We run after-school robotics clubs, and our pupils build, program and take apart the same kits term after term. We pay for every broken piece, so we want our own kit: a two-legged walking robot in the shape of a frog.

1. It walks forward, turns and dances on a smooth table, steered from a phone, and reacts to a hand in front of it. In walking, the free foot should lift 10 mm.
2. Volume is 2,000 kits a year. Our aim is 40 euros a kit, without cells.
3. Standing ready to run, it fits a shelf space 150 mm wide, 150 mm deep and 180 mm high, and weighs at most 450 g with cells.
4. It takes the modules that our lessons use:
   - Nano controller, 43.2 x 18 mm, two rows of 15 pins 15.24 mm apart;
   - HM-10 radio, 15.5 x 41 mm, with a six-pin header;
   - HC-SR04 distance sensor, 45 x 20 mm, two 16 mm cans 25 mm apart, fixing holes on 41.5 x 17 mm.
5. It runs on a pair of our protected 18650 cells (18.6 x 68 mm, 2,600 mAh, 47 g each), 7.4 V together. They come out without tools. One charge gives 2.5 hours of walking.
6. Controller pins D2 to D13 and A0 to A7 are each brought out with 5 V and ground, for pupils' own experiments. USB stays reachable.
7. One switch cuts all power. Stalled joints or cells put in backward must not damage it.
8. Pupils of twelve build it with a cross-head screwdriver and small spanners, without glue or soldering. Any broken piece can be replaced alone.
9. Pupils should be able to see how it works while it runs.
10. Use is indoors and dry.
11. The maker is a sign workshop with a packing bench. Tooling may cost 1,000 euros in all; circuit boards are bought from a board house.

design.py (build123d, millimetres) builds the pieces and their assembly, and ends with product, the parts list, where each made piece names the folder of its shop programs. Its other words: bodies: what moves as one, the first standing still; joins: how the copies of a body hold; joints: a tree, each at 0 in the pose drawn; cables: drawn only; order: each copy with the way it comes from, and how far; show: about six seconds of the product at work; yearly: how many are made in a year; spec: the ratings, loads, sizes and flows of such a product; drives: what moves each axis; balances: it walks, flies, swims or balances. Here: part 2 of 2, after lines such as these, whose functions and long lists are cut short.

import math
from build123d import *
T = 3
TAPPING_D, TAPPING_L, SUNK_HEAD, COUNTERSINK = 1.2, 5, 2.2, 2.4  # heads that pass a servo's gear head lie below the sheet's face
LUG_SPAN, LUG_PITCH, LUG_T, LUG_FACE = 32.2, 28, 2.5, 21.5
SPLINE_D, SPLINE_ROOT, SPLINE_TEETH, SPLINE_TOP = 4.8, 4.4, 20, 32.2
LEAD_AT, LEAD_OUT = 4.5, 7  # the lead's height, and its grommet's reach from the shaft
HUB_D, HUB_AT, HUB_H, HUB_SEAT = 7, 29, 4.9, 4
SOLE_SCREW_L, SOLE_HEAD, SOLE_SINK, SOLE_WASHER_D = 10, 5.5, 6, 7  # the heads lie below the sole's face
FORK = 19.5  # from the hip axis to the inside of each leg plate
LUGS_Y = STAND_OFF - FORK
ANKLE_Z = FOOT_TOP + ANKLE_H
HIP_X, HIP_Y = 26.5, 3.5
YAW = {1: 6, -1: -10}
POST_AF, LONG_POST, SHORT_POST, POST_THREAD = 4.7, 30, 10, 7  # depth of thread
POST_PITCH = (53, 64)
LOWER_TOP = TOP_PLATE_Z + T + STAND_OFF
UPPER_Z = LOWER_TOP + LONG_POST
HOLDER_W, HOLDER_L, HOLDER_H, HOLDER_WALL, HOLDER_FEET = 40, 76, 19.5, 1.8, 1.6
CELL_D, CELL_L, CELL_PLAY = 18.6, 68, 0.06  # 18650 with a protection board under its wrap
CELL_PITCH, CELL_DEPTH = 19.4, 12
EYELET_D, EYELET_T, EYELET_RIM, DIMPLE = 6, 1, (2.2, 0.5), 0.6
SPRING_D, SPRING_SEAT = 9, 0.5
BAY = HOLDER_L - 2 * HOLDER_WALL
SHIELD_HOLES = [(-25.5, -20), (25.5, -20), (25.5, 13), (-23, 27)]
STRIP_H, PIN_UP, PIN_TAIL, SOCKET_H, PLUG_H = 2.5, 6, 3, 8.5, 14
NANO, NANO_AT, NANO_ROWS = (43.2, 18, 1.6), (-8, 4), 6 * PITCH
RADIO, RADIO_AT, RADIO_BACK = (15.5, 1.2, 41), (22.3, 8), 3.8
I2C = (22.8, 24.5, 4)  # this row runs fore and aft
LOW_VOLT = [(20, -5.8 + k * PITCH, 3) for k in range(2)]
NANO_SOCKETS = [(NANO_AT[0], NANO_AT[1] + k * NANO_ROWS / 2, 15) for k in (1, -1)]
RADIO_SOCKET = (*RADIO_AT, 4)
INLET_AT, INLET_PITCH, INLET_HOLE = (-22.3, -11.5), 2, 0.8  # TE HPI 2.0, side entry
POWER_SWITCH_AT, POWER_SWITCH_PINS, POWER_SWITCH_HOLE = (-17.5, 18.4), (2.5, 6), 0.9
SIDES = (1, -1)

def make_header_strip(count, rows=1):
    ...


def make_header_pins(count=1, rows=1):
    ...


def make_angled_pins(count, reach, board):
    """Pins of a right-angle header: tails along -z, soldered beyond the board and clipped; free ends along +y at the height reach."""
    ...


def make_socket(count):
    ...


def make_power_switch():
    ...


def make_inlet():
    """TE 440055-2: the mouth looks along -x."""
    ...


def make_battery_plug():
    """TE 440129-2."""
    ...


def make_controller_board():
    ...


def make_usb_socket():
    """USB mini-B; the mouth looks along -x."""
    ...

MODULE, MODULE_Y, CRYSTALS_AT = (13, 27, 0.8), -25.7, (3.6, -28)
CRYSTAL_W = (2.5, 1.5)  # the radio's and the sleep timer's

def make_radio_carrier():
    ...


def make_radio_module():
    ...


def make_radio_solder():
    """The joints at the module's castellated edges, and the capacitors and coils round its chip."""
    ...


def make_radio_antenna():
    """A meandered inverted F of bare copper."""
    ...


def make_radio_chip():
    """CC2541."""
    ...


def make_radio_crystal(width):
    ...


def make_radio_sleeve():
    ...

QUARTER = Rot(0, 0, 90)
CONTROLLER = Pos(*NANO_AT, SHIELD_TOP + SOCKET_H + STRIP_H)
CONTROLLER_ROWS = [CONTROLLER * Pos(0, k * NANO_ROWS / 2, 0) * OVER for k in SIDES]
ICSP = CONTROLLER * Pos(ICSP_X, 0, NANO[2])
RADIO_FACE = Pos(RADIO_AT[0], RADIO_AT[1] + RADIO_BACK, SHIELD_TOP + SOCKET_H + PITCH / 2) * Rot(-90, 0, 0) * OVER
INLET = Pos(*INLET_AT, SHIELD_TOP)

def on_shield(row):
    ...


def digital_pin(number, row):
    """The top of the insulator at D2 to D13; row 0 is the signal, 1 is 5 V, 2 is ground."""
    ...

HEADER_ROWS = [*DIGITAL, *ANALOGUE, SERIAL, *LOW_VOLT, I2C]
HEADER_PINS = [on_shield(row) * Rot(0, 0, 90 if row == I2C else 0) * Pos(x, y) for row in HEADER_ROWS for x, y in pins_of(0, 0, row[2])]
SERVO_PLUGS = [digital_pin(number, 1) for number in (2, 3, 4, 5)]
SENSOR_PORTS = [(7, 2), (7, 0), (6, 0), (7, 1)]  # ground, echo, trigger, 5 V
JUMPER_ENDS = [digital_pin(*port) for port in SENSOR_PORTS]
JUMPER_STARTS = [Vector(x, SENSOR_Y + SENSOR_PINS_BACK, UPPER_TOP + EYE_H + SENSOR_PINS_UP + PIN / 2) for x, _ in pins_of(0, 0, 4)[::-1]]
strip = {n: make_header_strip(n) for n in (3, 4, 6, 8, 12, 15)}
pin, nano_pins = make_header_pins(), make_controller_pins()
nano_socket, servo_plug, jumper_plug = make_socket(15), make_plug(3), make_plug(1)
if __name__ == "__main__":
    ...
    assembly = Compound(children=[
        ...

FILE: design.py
        on_shield(I2C) * QUARTER * strip[4],  # I2C header-1
        *[on_shield(row) * strip[3] for row in LOW_VOLT],  # Low-volt header
        *[place * pin for place in HEADER_PINS],  # Header pin
        *[on_shield(row) * nano_socket for row in NANO_SOCKETS],  # Controller socket
        on_shield(RADIO_SOCKET) * make_socket(4),  # Radio socket-1
        on_shield(POWER_SWITCH_AT) * make_power_switch(),  # Power switch-1
        INLET * make_inlet(),  # Power inlet-1
        INLET * make_battery_plug(),  # Battery plug-1
        CONTROLLER * make_controller_board(),  # Controller board-1
        *[place * strip[15] for place in CONTROLLER_ROWS],  # Controller header
        *[place * nano_pins for place in CONTROLLER_ROWS],  # Controller pins
        ICSP * make_header_strip(2, 3),  # Programming header-1
        ICSP * make_header_pins(2, 3),  # Programming pins-1
        CONTROLLER * Pos(-NANO[0] / 2 - 1.5, 0, NANO[2]) * make_usb_socket(),  # USB socket-1
        RADIO_FACE * make_radio_carrier(),  # Radio carrier-1
        RADIO_FACE * make_radio_module(),  # Radio module-1
        RADIO_FACE * make_radio_chip(),  # Radio chip-1
        RADIO_FACE * Pos(-CRYSTALS_AT[0], CRYSTALS_AT[1]) * make_radio_crystal(CRYSTAL_W[0]),  # Radio crystal-1
        RADIO_FACE * Pos(*CRYSTALS_AT) * make_radio_crystal(CRYSTAL_W[1]),  # Radio timer crystal-1
        RADIO_FACE * make_radio_antenna(),  # Radio antenna-1
        RADIO_FACE * make_radio_solder(),  # Radio solder-1
        RADIO_FACE * strip[6],  # Radio header-1
        RADIO_FACE * make_angled_pins(6, RADIO_BACK, RADIO[1]),  # Radio pins-1
        RADIO_FACE * make_radio_sleeve(),  # Radio sleeve-1
        *[Pos(at) * servo_plug for at in SERVO_PLUGS],  # Servo plug
        *[Pos(at) * Rot(0, 0, -90) * jumper_plug for at in JUMPER_STARTS + JUMPER_ENDS],  # Jumper plug
    ])


# ---------------------------------------------------------------- product

GREEN = "#0fa018 translucent plastic"  # deep green sheet that is see-through as well
SERVO = "MG90S metal-gear micro servo, 4.8-6 V, 0.18 N m, 0.7 A"
BEARING = "flanged ball bearing F693ZZ 3x8x4"
HOLDER = "battery holder 2 x 18650 in series, with spring contacts and lead"
SONAR = "HC-SR04 ultrasonic sensor module 5 V 15 mA"
ARDUINO = "Nano V3 CH340 controller module 5 V 50 mA"
BLUETOOTH = "HM-10 Bluetooth 4.0 module 5 V 9 mA"
HEADER = "breakaway pin header, 2.54 mm, 3 A"
BLACK, YELLOW, RED, BLUE, WHITE = "#18181a plastic", "#e6c619 plastic", "#d8352a plastic", "#1d5fb4 plastic", "#f0efe8 plastic"
NICKEL = "stainless steel"


def cut(folder):
    return {"folder": folder, "material": "PETG", "finish": GREEN}


def bought(name, finish, material, grams, **more):
    return {"bought": name, "finish": finish, "material": material, "grams": grams, **more}


def thread(d, pitch, start, end, male=False):
    return {"male": male, "d": d, "pitch": pitch, "from": [0, 0, start], "to": [0, 0, end]}


def screw(name, d, pitch, length, grams):
    return bought(name, NICKEL, "cold-heading steel C10C", grams, threads=[thread(d, pitch, 0, -length, True)])


def copies(piece, *numbers):
    return [f"{piece}-{n}" for n in numbers]


def span(piece, first, last):
    return copies(piece, *range(first, last + 1))


def number(side):
    return SIDES.index(side) + 1


def pair(piece, side, before=0):
    """The two copies of a piece that belong to one leg."""
    return copies(piece, before + 2 * number(side) - 1, before + 2 * number(side))


def trio(piece, side):
    """The three copies of a piece that belong to one sole."""
    return span(piece, 3 * number(side) - 2, 3 * number(side))


def one(piece, side, before=0):
    return f"{piece}-{before + number(side)}"


def leg_way(side, out, back, up):
    """A direction given in a leg's own frame."""
    return list(Vector(side * out, back, up).rotate(Axis.Z, YAW[side]))


def leg_point(side, out, back, up):
    return Vector(side * HIP_X, HIP_Y, 0) + Vector(leg_way(side, out, back, up))


def put(names, way=None, travel=20):
    step = {"put": [names] if isinstance(names, str) else names}
    return {**step, "from": way, "travel": travel} if way else step


NAME = {1: "left", -1: "right"}
UP, DOWN, FRONT, BACK = [0, 0, 1], [0, 0, -1], [0, -1, 0], [0, 1, 0]
HORN_SCREWS = ("Horn screw", "Inner horn screw")


def leg_body(s):
    singles = ("Leg top plate", "Front leg plate", "Rear leg plate", "Hip horn", "Ankle horn", "Servo output", "Shaft screw",
               "Bearing inner ring", "Pivot spacer", "Pivot screw", "Pivot nut")
    return [*[one(p, s) for p in singles], one("Servo output", s, 2), one("Shaft screw", s, 2), *[one(p, s, 4) for p in HORN_SCREWS],
            *[c for p in (*HORN_SCREWS, "Slot screw", "Slot nut") for c in pair(p, s)]]


def foot_body(s):
    singles = ("Ankle plate", "Heel upright", "Foot plate", "Sole", "Bearing outer ring")
    return [*[one(p, s) for p in singles], one("Servo case", s, 2), *[c for p in ("Sole washer", "Sole screw", "Sole nut") for c in trio(p, s)],
            *[c for p in ("Lug screw", "Lug nut", "Slot screw", "Slot nut") for c in pair(p, s, 4)]]


def leg_order(s):
    """The pivot is stacked on its screw and locked on the bench. The foot plate comes last, and the play of its slots takes up the servo's length.
    To reach a hip's shaft screw later, turn the legs sideways and undo the fork's two screws: the leg comes off whole."""
    front, back = leg_way(s, 0, -1, 0), leg_way(s, 0, 1, 0)
    fork, shin, ankle, heel = (f"{NAME[s]} {what}" for what in ("fork", "shin", "ankle", "heel"))
    fork_nuts, foot_nuts = pair("Slot nut", s), pair("Slot nut", s, 4)
    return [
        {"group": shin, "steps": [
            put(one("Front leg plate", s)), put(one("Ankle horn", s), front), put([one(p, s, 4) for p in HORN_SCREWS], back), put(fork_nuts[0], front)]},
        {"group": heel, "steps": [
            put(one("Heel upright", s)), put([one("Bearing outer ring", s), one("Bearing inner ring", s)], front), put(one("Pivot screw", s), front),
            put(one("Pivot spacer", s), back), put(one("Rear leg plate", s), back), put(one("Pivot nut", s), back), put(fork_nuts[1], back)]},
        {"group": fork, "steps": [
            put(one("Leg top plate", s)), put(one("Hip horn", s), DOWN), put([c for p in HORN_SCREWS for c in pair(p, s)], UP),
            put("@" + shin, DOWN), put("@" + heel, DOWN), put(pair("Slot screw", s), UP)]},
        put("@" + fork, DOWN, 30),
        put(one("Shaft screw", s), DOWN, 50),
        {"group": ankle, "steps": [
            put(one("Ankle plate", s)), put([one("Servo case", s, 2), one("Servo output", s, 2)], back),
            put(pair("Lug nut", s, 4), UP), put(pair("Lug screw", s, 4), front)]},
        {"put": ["@" + ankle], "path": [leg_way(s, 0, SPLINE_TOP - HUB_AT + 0.4, 0), leg_way(s, 60, 0, 0)]},
        put(one("Shaft screw", s, 2), front, 40),
        put(one("Foot plate", s), DOWN),
        put(foot_nuts[0], front, 40), put(foot_nuts[1], back, 30), put(pair("Slot screw", s, 4), DOWN),
        put(trio("Sole washer", s), DOWN), put(one("Sole", s), DOWN), put(trio("Sole screw", s), DOWN), put(trio("Sole nut", s), UP, 10),
    ]


def pins_in(row):
    before = sum(count for _, _, count in HEADER_ROWS[:row])
    return span("Header pin", before + 1, before + HEADER_ROWS[row][2])


STRIPS = [*[f"{port} {kind} header-1" for port in ("Digital", "Analogue") for kind in ("signal", "supply", "ground")],
          "Serial header-1", *span("Low-volt header", 1, 2), "I2C header-1"]
HEADERS = [(name, pins_in(row)) for row, name in enumerate(STRIPS)]
SOCKETS = ["Controller socket-1", "Controller socket-2", "Radio socket-1", "Power inlet-1", "Power switch-1"]
SONAR_PARTS = ["Sensor board-1", *span("Transducer", 1, 2), *span("Transducer mesh", 1, 2), "Sensor crystal-1", "Sensor header-1", "Sensor pins-1"]
HOLDER_PARTS = ["Battery holder-1", *span("Contact eyelet", 1, 2), *span("Contact spring", 1, 2), "Series link-1"]
NANO_PARTS = ["Controller board-1", *span("Controller header", 1, 2), *span("Controller pins", 1, 2), "Programming header-1", "Programming pins-1", "USB socket-1"]
RADIO_PARTS = ["Radio carrier-1", "Radio module-1", "Radio chip-1", "Radio crystal-1", "Radio timer crystal-1", "Radio antenna-1", "Radio solder-1",
               "Radio header-1", "Radio pins-1", "Radio sleeve-1"]

WIRE, BATTERY_WIRE = 1.2, 1.4  # AWG 26 and AWG 24
X, Y, Z = Vector(1, 0, 0), Vector(0, 1, 0), Vector(0, 0, 1)
COIL_R, COIL_PITCH = 5, 4.2
REAR_POST = (POST_PITCH[0] / 2, POST_PITCH[1] / 2)


def ribbon(starts, start_way, course, end_way, colours, ends=None, d=WIRE):
    """Wires that run side by side. Each row of the course is a body, a point, and the way in which the wires lie next to each other."""
    middles = [sum(starts, Vector()) / len(starts), *(Vector(point) for _, point, _ in course), *([sum(ends, Vector()) / len(ends)] if ends else [])]
    ways = [((b - a).normalized() + (c - b).normalized()).normalized() for a, b, c in zip(middles, middles[1:], middles[2:])] + [end_way]
    wires = [[["body", list(start), list(start_way)]] for start in starts]
    across = starts[-1] - starts[0]
    for (body, point, flat), way in zip(course, ways):
        flat = (flat - way * flat.dot(way)).normalized()
        across = flat if flat.dot(across) > 0 else -flat
        for k, wire in enumerate(wires):
            wire.append([body, list(Vector(point) + across * d * (k - (len(wires) - 1) / 2)), list(way)])
    for wire, end in zip(wires, ends or []):
        wire.append(["body", list(end), list(end_way)])
    return [{"d": d, "finish": f"{colour} plastic", "through": wire} for wire, colour in zip(wires, colours)]


def on_body(*rows, side=1):
    return [("body", (side * x, y, z), Vector(side * flat.X, flat.Y, flat.Z)) for x, y, z, flat in rows]


def coil(side, post, top, start, sixths):
    """Turns of spare lead, downward round a standoff; start counts sixths of a turn from its inner side toward its back."""
    turns = [(k / 6, (start + k) * math.tau / 6) for k in range(sixths + 1)]
    return on_body(*[(post[0] - COIL_R * math.cos(a), post[1] + COIL_R * math.sin(a), top - n * COIL_PITCH, Z) for n, a in turns], side=side)


def servo_lead(pin, course, end_way):
    starts = [digital_pin(pin, row) + Z * (PLUG_H - 1) for row in range(3)]
    return ribbon(starts, Z, course, end_way, ("#f0821e", "#d8261c", "#4a2a1c"))


def hip_lead(side, pin, above):
    below = on_body((25, -4, 95.5, X), (25, 0.5, 90.5, X), (24.5, 9, 89, X), (23.5, 19, 89, X + Z), side=side)
    home = on_body((30, 22, 82, Z - X), (HIP_X + 0.5, 15, 81, X), (HIP_X, HIP_Y + LEAD_OUT, LOWER_TOP + LUG_FACE - LEAD_AT, X), side=side)
    return servo_lead(pin, above + below + coil(side, REAR_POST, 89, 0, 9) + home, -Y)


def ankle_lead(side, pin, above, top, sixths):
    """It goes down behind the lower deck and forward close along the leg, clear of the cells' way out.
    Its bow behind the deck pays out what hip and ankle draw at the ends of their travel."""
    below = on_body((31, -1, 95.5, X), (31, 4, 89.5, X), (28, 11, 87.4, X), (22.5, 17, 84, X + Z), (22.5, 24, top + 1.5, Z), side=side)
    bow = on_body((22.5, 38, 68, Z), (20, 48, 68.5, X + Z), (14, 56, 63, X), (9.5, 53, 53, X), (11.5, 41, 50, Z), side=side)
    lead_y, along = LUGS_Y + LUG_FACE - LEAD_AT, Vector(leg_way(side, 0, 1, 0))
    loop = [
        (f"{NAME[side]} leg", leg_point(side, -11.2, FORK + T, 51), Z),
        (f"{NAME[side]} leg", leg_point(side, -12.5, lead_y + 5, 45), along - Z),
        (f"{NAME[side]} foot", leg_point(side, -13.5, lead_y + 3, ANKLE_Z + 7), along - Z),
        (f"{NAME[side]} foot", leg_point(side, -11, lead_y + 1, ANKLE_Z + 1), Z),
        (f"{NAME[side]} foot", leg_point(side, -LEAD_OUT, lead_y, ANKLE_Z), Z),
    ]
    return servo_lead(pin, above + below + coil(side, REAR_POST, top, 0, sixths) + bow + loop, Vector(leg_way(side, 1, 0, 0)))


def battery_lead():
    pins = [(INLET * Pos(-8, k * INLET_PITCH / 2, 2.4)).position for k in SIDES]
    course = on_body((-36, -10.5, 107.5, Y), (-33, -7, 101.5, Y - X), (-28, -5.5, 95.5, X), (-33, -4, 89, Y + Z),
                     (-38, 8, 89, Z), (-38, 28, 89, Z), (-31, 41, 88, Z), (-19, 46, 85, Z))
    plus = Vector(CELL_PITCH / 2, HOLDER_L / 2 - DIMPLE + EYELET_RIM[1], UPPER_Z - CELL_DEPTH + EYELET_RIM[0] - BATTERY_WIRE / 2)  # on the eyelet's rim
    minus = Vector(-CELL_PITCH / 2, BAY / 2 + SPRING_SEAT, UPPER_Z - CELL_DEPTH)  # on the spring's base
    return ribbon(pins, -X, course, -Y, ("#d8261c", "#18181a"), [plus, minus], BATTERY_WIRE)


# Rails: the two protected cells give 7.4 V (8.4 V full) through the battery lead and the inlet, both good for 3 A, and a 2.5 A fuse: 0.8 A in walking,
#   and 2.2 A if all four servos stall, or 2.7 A on an empty pack at 6 V. A 20 V, 5 A MOSFET in series behind the fuse blocks cells that are put in backward.
#   The power switch works a 5 A MOSFET, which cuts everything. 7.4 V then feeds the shield's step-down converter; that gives 5 V, 3 A to the servos.
#   Through a 1.5 A ideal-diode switch of 0.1 ohm it also gives the logic rail, 5 V: the Nano's 5 V pin (50 mA), sensor, radio, lamp and spare headers.
#   The kit's USB cable has no 5 V wire. On an ordinary one the Nano feeds the logic rail, and the ideal-diode switch keeps the servos off.
#   The Nano gives 3.3 V, 50 mA.
# Each servo has its driver and potentiometer inside, takes 0.25 A moving and 0.7 A stalled from 5 V, and has a three-core lead:
#   left hip on D2, right hip on D3, left ankle on D4, right ankle on D5. Each lead is about 250 long, and not all of the hips' spare is drawn
# The sensor takes 15 mA from the logic rail by four jumpers, trigger on D6 and echo on D7. The radio takes 9 mA from its socket, on RX and TX.
CABLES = [
    *hip_lead(1, 2, [
        *on_body((23, 23, 131, Y), (29, 24, 125, Y), (30.5, 24, 114, Y), (30.5, 20, 106, Y + Z)), *coil(1, SHIELD_HOLES[2], 103.6, 3, 6),
        *on_body((28, 5.5, 100.5, Z - X), (25.5, -0.5, 100, X))]),
    *hip_lead(-1, 3, on_body(
        (15, 26.5, 131, Y), (10.5, 30, 135.5, Y), (3, 32, 134, Y), (-6, 33, 125, Y), (-20, 33, 118, Y),
        (-31, 27, 112, X + Y), (-31.5, 14, 103.5, X), (-26, 1, 101, X))),
    *ankle_lead(1, 4, on_body(
        (13.5, 21, 131.5, Y), (18, 20.5, 136, Y), (25, 21, 135, Y), (30.5, 22, 127, Y), (33.5, 16, 116, Y + X), (34, 7, 108.5, X), (33, 0.5, 102, X)),
        75.5, 6),
    *ankle_lead(-1, 5, on_body(
        (8, 26, 130.5, X + Y), (2, 32, 128.5, Y), (-7, 35, 120, Y), (-20, 36, 114, Y), (-33, 29, 108, X + Y), (-35.5, 14, 103, X), (-32.5, 3, 101, X)),
        71.5, 0),
    *ribbon(
        [at + Z * (PLUG_H - 1) for at in JUMPER_STARTS], Z,
        on_body((0, -23, 160, X), (1.5, -15.5, 155, X), (4, -9, 146.5, X), (1, -4, 140, X + Z),
                (-7, -3, 137.5, Z), (-12, 3, 136, Z), (-7, 10, 136, Z), (0, 16, 135.5, Z + Y), (5, 21, 131, Y)),
        -Z, ("#18181a", "#ecebe6", "#8b8d94", "#5b4a86"), [at + Z * (PLUG_H - 1) for at in JUMPER_ENDS]),
    *battery_lead(),
]


def hips(angle, seconds=0.6):
    """Both feet turn to the same angle from straight ahead."""
    return {"move": {f"{NAME[s]} hip": angle - YAW[s] for s in SIDES}, "seconds": seconds}


def ankles(left, right, seconds=0.5):
    return {"move": {"left ankle": left, "right ankle": right}, "seconds": seconds}


LEAN, PUSH, SWING, TWIST = 20, 60, 25, 45
AT_EASE = {"move": {"left hip": 0, "right hip": 0}, "seconds": 0.4}  # toes out, so that they pass each other in the dance
STRIDE = [  # one foot's edge pushes the body over the other foot; it then lifts 15 clear and swings forward
    ankles(PUSH, LEAN, 0.6), ankles(LEAN, LEAN, 0.3), hips(SWING),
    ankles(-LEAN, -PUSH, 0.7), ankles(-LEAN, -LEAN, 0.3), hips(-SWING),
]

product = {
    "name": "Frog biped walking robot kit",
    "yearly": 2000,
    "pieces": {
        "Upper deck": cut("upper_deck"),
        "Lower deck": cut("lower_deck"),
        "Face": cut("face"),
        "Leg top plate": cut("leg_top_plate"),
        "Front leg plate": cut("front_leg_plate"),
        "Rear leg plate": cut("rear_leg_plate"),
        "Ankle plate": cut("ankle_plate"),
        "Heel upright": cut("heel_upright"),
        "Foot plate": cut("foot_plate"),
        "Sole": cut("sole"),
        "Sole washer": bought("polyamide washer 3.2 x 7 x 1", WHITE, "PA6", 0.03),
        "Sole screw": screw("countersunk screw M3x10, cross recess", 3, 0.5, SOLE_SCREW_L, 0.5),
        "Sole nut": {"bought": "ISO4032 M3", "finish": NICKEL},
        "Shield": {"folder": "shield", "material": "FR4", "finish": BLACK},
        "Servo case": bought(SERVO, "#2f2c31 plastic", "ABS", 12.4),
        "Servo output": bought(SERVO, "brass", "brass C360", 1, threads=[thread(2, 0.4, SPLINE_TOP, SPLINE_TOP - 5)]),
        "Hip horn": bought("servo horn, cross, 20 teeth", BLACK, "PA6", 0.5),
        "Ankle horn": bought("servo horn, one arm, 20 teeth", BLACK, "PA6", 0.3),
        "Bearing outer ring": bought(BEARING, "steel", "bearing steel 100Cr6", 0.7),
        "Bearing inner ring": bought(BEARING, "steel", "bearing steel 100Cr6", 0.3),
        "Pivot spacer": bought("shim washer 3.2 x 5 x 0.5", NICKEL, "stainless steel 304", 0.05),
        "Pivot screw": screw("low flat head screw M3x12, cross recess", 3, 0.5, 12, 0.8),
        "Pivot nut": {"bought": "ISO10511 M3", "finish": NICKEL},
        "Shaft screw": {"bought": "ISO7045 M2x4", "finish": NICKEL},
        "Horn screw": {"bought": "TAPPING 1.2x5", "finish": NICKEL},
        "Inner horn screw": screw("countersunk tapping screw 1.2x5, cross recess", TAPPING_D, -0.54, TAPPING_L, 0.04),
        "Lug screw": screw("pan head screw M2x10, cross recess, JIS B 1111", 2, 0.4, 10, 0.3),
        "Lug nut": {"bought": "ISO4032 M2", "finish": NICKEL},
        "Slot screw": screw("low round head screw M3x10, cross recess", 3, 0.5, 10, 0.7),
        "Slot nut": {"bought": "ISO4032 M3", "finish": NICKEL},
        "Standoff screw": screw("low round head screw M3x6, cross recess", 3, 0.5, 6, 0.5),
        "Sensor screw": {"bought": "ISO7045 M1.6x10", "finish": NICKEL},
        "Sensor nut": {"bought": "ISO4032 M1.6", "finish": NICKEL},
        "Holder nut": {"bought": "ISO4032 M3", "finish": NICKEL},
        "Flat head screw": screw("low flat head screw M3x10, cross recess", 3, 0.5, 10, 0.7),
        "Long standoff": bought("hexagon brass standoff M3x30, female-female", "brass", "brass C360", 4,
                                threads=[thread(3, 0.5, 0, POST_THREAD), thread(3, 0.5, LONG_POST, LONG_POST - POST_THREAD)]),
        "Short standoff": bought("hexagon brass standoff M3x10, female-female", "brass", "brass C360", 1, threads=[thread(3, 0.5, 0, SHORT_POST)]),
        "Battery holder": bought(HOLDER, "#34353b plastic", "PP", 12),
        "Contact eyelet": bought(HOLDER, "brass", "brass C260", 0.3),
        "Contact spring": bought(HOLDER, NICKEL, "spring steel", 0.4),
        "Series link": bought(HOLDER, NICKEL, "brass C260", 0.06),
        "Cell": bought("protected 18650 lithium-ion cell, 3.7 V 2600 mAh", "#2b2f3a plastic", "mild steel S235", 47),  # the buyer's own; material of the can
        "Sensor board": bought(SONAR, "#123f7d plastic", "FR4", 3.6),
        "Transducer": bought(SONAR, "aluminium", "aluminium 6061-T6", 2),
        "Transducer mesh": bought(SONAR, "blackened steel", "stainless steel 304", 0.1),
        "Sensor crystal": bought(SONAR, NICKEL, "stainless steel 304", 0.5),
        "Sensor header": bought(SONAR, BLACK, "PBT-GF30", 0.1),
        "Sensor pins": bought(SONAR, NICKEL, "brass C260", 0.2),
        "Controller board": bought(ARDUINO, "#26262a plastic", "FR4", 3.7),
        "Controller header": bought(ARDUINO, YELLOW, "PBT-GF30", 0.3),
        "Controller pins": bought(ARDUINO, NICKEL, "brass C260", 0.6),
        "Programming header": bought(ARDUINO, YELLOW, "PBT-GF30", 0.15),
        "Programming pins": bought(ARDUINO, "brass", "brass C260", 0.25),
        "USB socket": bought(ARDUINO, NICKEL, "stainless steel 304", 0.7),
        "Radio carrier": bought(BLUETOOTH, "#26262a plastic", "FR4", 1.8),
        "Radio module": bought(BLUETOOTH, "#0f4478 plastic", "FR4", 0.6),
        "Radio chip": bought(BLUETOOTH, BLACK, "FR4", 0.07),
        "Radio crystal": bought(BLUETOOTH, "brass", "brass C260", 0.03),
        "Radio timer crystal": bought(BLUETOOTH, "brass", "brass C260", 0.02),
        "Radio antenna": bought(BLUETOOTH, "brass", "copper", 0.01),
        "Radio solder": bought(BLUETOOTH, NICKEL, "brass C260", 0.15),
        "Radio header": bought(BLUETOOTH, YELLOW, "PBT-GF30", 0.15),
        "Radio pins": bought(BLUETOOTH, NICKEL, "brass C260", 0.25),
        "Radio sleeve": bought(BLUETOOTH, "clear", "PVC", 0.3),
        "Digital signal header": bought(HEADER, BLUE, "PBT-GF30", 0.25),
        "Digital supply header": bought(HEADER, RED, "PBT-GF30", 0.25),
        "Digital ground header": bought(HEADER, BLACK, "PBT-GF30", 0.25),
        "Analogue signal header": bought(HEADER, BLUE, "PBT-GF30", 0.2),
        "Analogue supply header": bought(HEADER, RED, "PBT-GF30", 0.2),
        "Analogue ground header": bought(HEADER, BLACK, "PBT-GF30", 0.2),
        "Serial header": bought(HEADER, WHITE, "PBT-GF30", 0.1),
        "I2C header": bought(HEADER, RED, "PBT-GF30", 0.1),
        "Low-volt header": bought(HEADER, BLACK, "PBT-GF30", 0.1),
        "Header pin": bought(HEADER, "brass", "brass C260", 0.04),
        "Controller socket": bought("pin socket 1x15, 2.54 mm", BLACK, "PBT-GF30", 1.2),
        "Radio socket": bought("pin socket 1x4, 2.54 mm", YELLOW, "PBT-GF30", 0.35),
        "Power switch": bought("latching push switch 8.5 x 8.5, two poles, 30 V 0.1 A", WHITE, "PA6", 0.7),
        "Power inlet": bought("TE HPI 2.0 mm right-angle connector 440055-2, 3 A", WHITE, "PA6", 0.2),
        "Battery plug": bought("TE HPI 2.0 mm plug 440129-2 with AWG 24 contacts, 3 A", WHITE, "PA6", 0.15),
        "Servo plug": bought("three-pin plug, 2.54 mm, 3 A", BLACK, "PA6", 0.5),
        "Jumper plug": bought("one-pin jumper plug, 2.54 mm", BLACK, "PA6", 0.15),
    },
    "bodies": {
        "body": ["Upper deck-1"],
        **{f"{NAME[s]} leg": leg_body(s) for s in SIDES},
        **{f"{NAME[s]} foot": foot_body(s) for s in SIDES},
    },
    "joins": [
        *[[one("Bearing outer ring", s), one("Heel upright", s), "press"] for s in SIDES],
        *[[name, pin, "press"] for name, pins in HEADERS for pin in pins],
        *[[part, "Shield-1", "solder"] for part in span("Header pin", 1, len(HEADER_PINS)) + SOCKETS],
        *[[f"Controller pins-{k}", f"Controller socket-{k}", "press"] for k in (1, 2)],
        ["Radio pins-1", "Radio socket-1", "press"],
        ["Battery plug-1", "Power inlet-1", "press"],
        *[[plug, pins_in(row)[k], "press"] for k, plug in enumerate(span("Servo plug", 1, 4)) for row in range(3)],
        *[[plug, "Sensor pins-1", "press"] for plug in span("Jumper plug", 1, 4)],
        *[[plug, pins_in(row)[port - 2], "press"] for plug, (port, row) in zip(span("Jumper plug", 5, 8), SENSOR_PORTS)],
        *[[f"Cell-{k}", "Battery holder-1", "snap"] for k in (1, 2)],
    ],
    "joints": [  # each servo's full 180 degrees; a hip that turns its toes in alone meets the other foot after 48
        *[{"name": f"{NAME[s]} hip", "type": "hinge", "on": "body", "moves": f"{NAME[s]} leg",
           "at": list(leg_point(s, 0, 0, LOWER_TOP - T)), "axis": UP, "range": [-90 - YAW[s], 90 - YAW[s]]} for s in SIDES],
        *[{"name": f"{NAME[s]} ankle", "type": "hinge", "on": f"{NAME[s]} leg", "moves": f"{NAME[s]} foot",
           "at": list(leg_point(s, 0, LUGS_Y - T, ANKLE_Z)), "axis": leg_way(s, 0, 1, 0), "range": [-90, 90]} for s in SIDES],
    ],
    "drives": [  # peak is the servo's stall torque at 4.8 V; no lasting torque is published, so rated is half of it
        {"joint": f"{NAME[s]} {joint}", "by": [one("Servo case", s, before), one("Servo output", s, before)],
         "rated": 0.09, "peak": 0.18, "speed": 600, "brake": False}
        for joint, before in (("hip", 0), ("ankle", 2)) for s in SIDES
    ],
    "balances": True,
    "cables": CABLES,

    "order": [
        put("Upper deck-1"),
        put(span("Long standoff", 1, 4), DOWN), put(span("Standoff screw", 1, 4), UP),
        put(span("Short standoff", 1, 4), UP), put(span("Standoff screw", 5, 8), DOWN, 45),
        {"group": "head", "steps": [
            put("Face-1"), put(span("Sensor screw", 1, 4), FRONT), put(span("Sensor nut", 1, 4), BACK),
            put(SONAR_PARTS, BACK), put(span("Sensor nut", 5, 8), BACK), put("Slot nut-9", FRONT)]},
        put("@head", UP, 30), put("Flat head screw-1", DOWN, 45),
        put(HOLDER_PARTS, DOWN, 40), put(span("Flat head screw", 2, 3), DOWN, 45), put(span("Holder nut", 1, 2), UP),
        {"group": "shield", "steps": [put("Shield-1"), *[put([name, *pins], UP) for name, pins in HEADERS], put(SOCKETS, UP)]},
        put("@shield", UP, 60), put(span("Standoff screw", 9, 12), UP, 50),
        put(NANO_PARTS, UP, 45),
        {"group": "hips", "steps": [
            put("Lower deck-1"), *[put([one("Servo case", s), one("Servo output", s)], UP) for s in SIDES],
            put(copies("Lug nut", 1, 3), FRONT), put(copies("Lug nut", 2, 4), BACK), put(span("Lug screw", 1, 4), DOWN)]},
        put("@hips", DOWN, 40), put(span("Standoff screw", 13, 16), DOWN),
        *[put(plug, UP, 40) for plug in span("Servo plug", 1, 4) + span("Jumper plug", 1, 8)],
        put("Battery plug-1", [-1, 0, 0], 30),
        *[{"put": [one("Cell", s)], "path": [[0, 0, -CELL_D / 2], [-s * CELL_PITCH / 2, 0, -CELL_D / 2], [0, 0, -CELL_D / 2 - T], [0, -100, 0]]} for s in SIDES],
        # Switched on, the controller now holds all four servos at their middles. Each horn goes on at the tooth nearest to straight,
        # 9 degrees off at most, which the program trims.
        *leg_order(1), *leg_order(-1),
        put(RADIO_PARTS, UP, 30),
    ],
    "show": [
        hips(0, 0.4),
        *STRIDE, ankles(0, 0), AT_EASE,
        ankles(-LEAN, LEAN), ankles(LEAN, -LEAN), ankles(0, 0),  # it dances on the edges of its feet, and twists
        hips(TWIST), hips(-TWIST, 0.9),
        AT_EASE,
    ],
    "spec": {"grams": 382, "volts": 7.4},
}
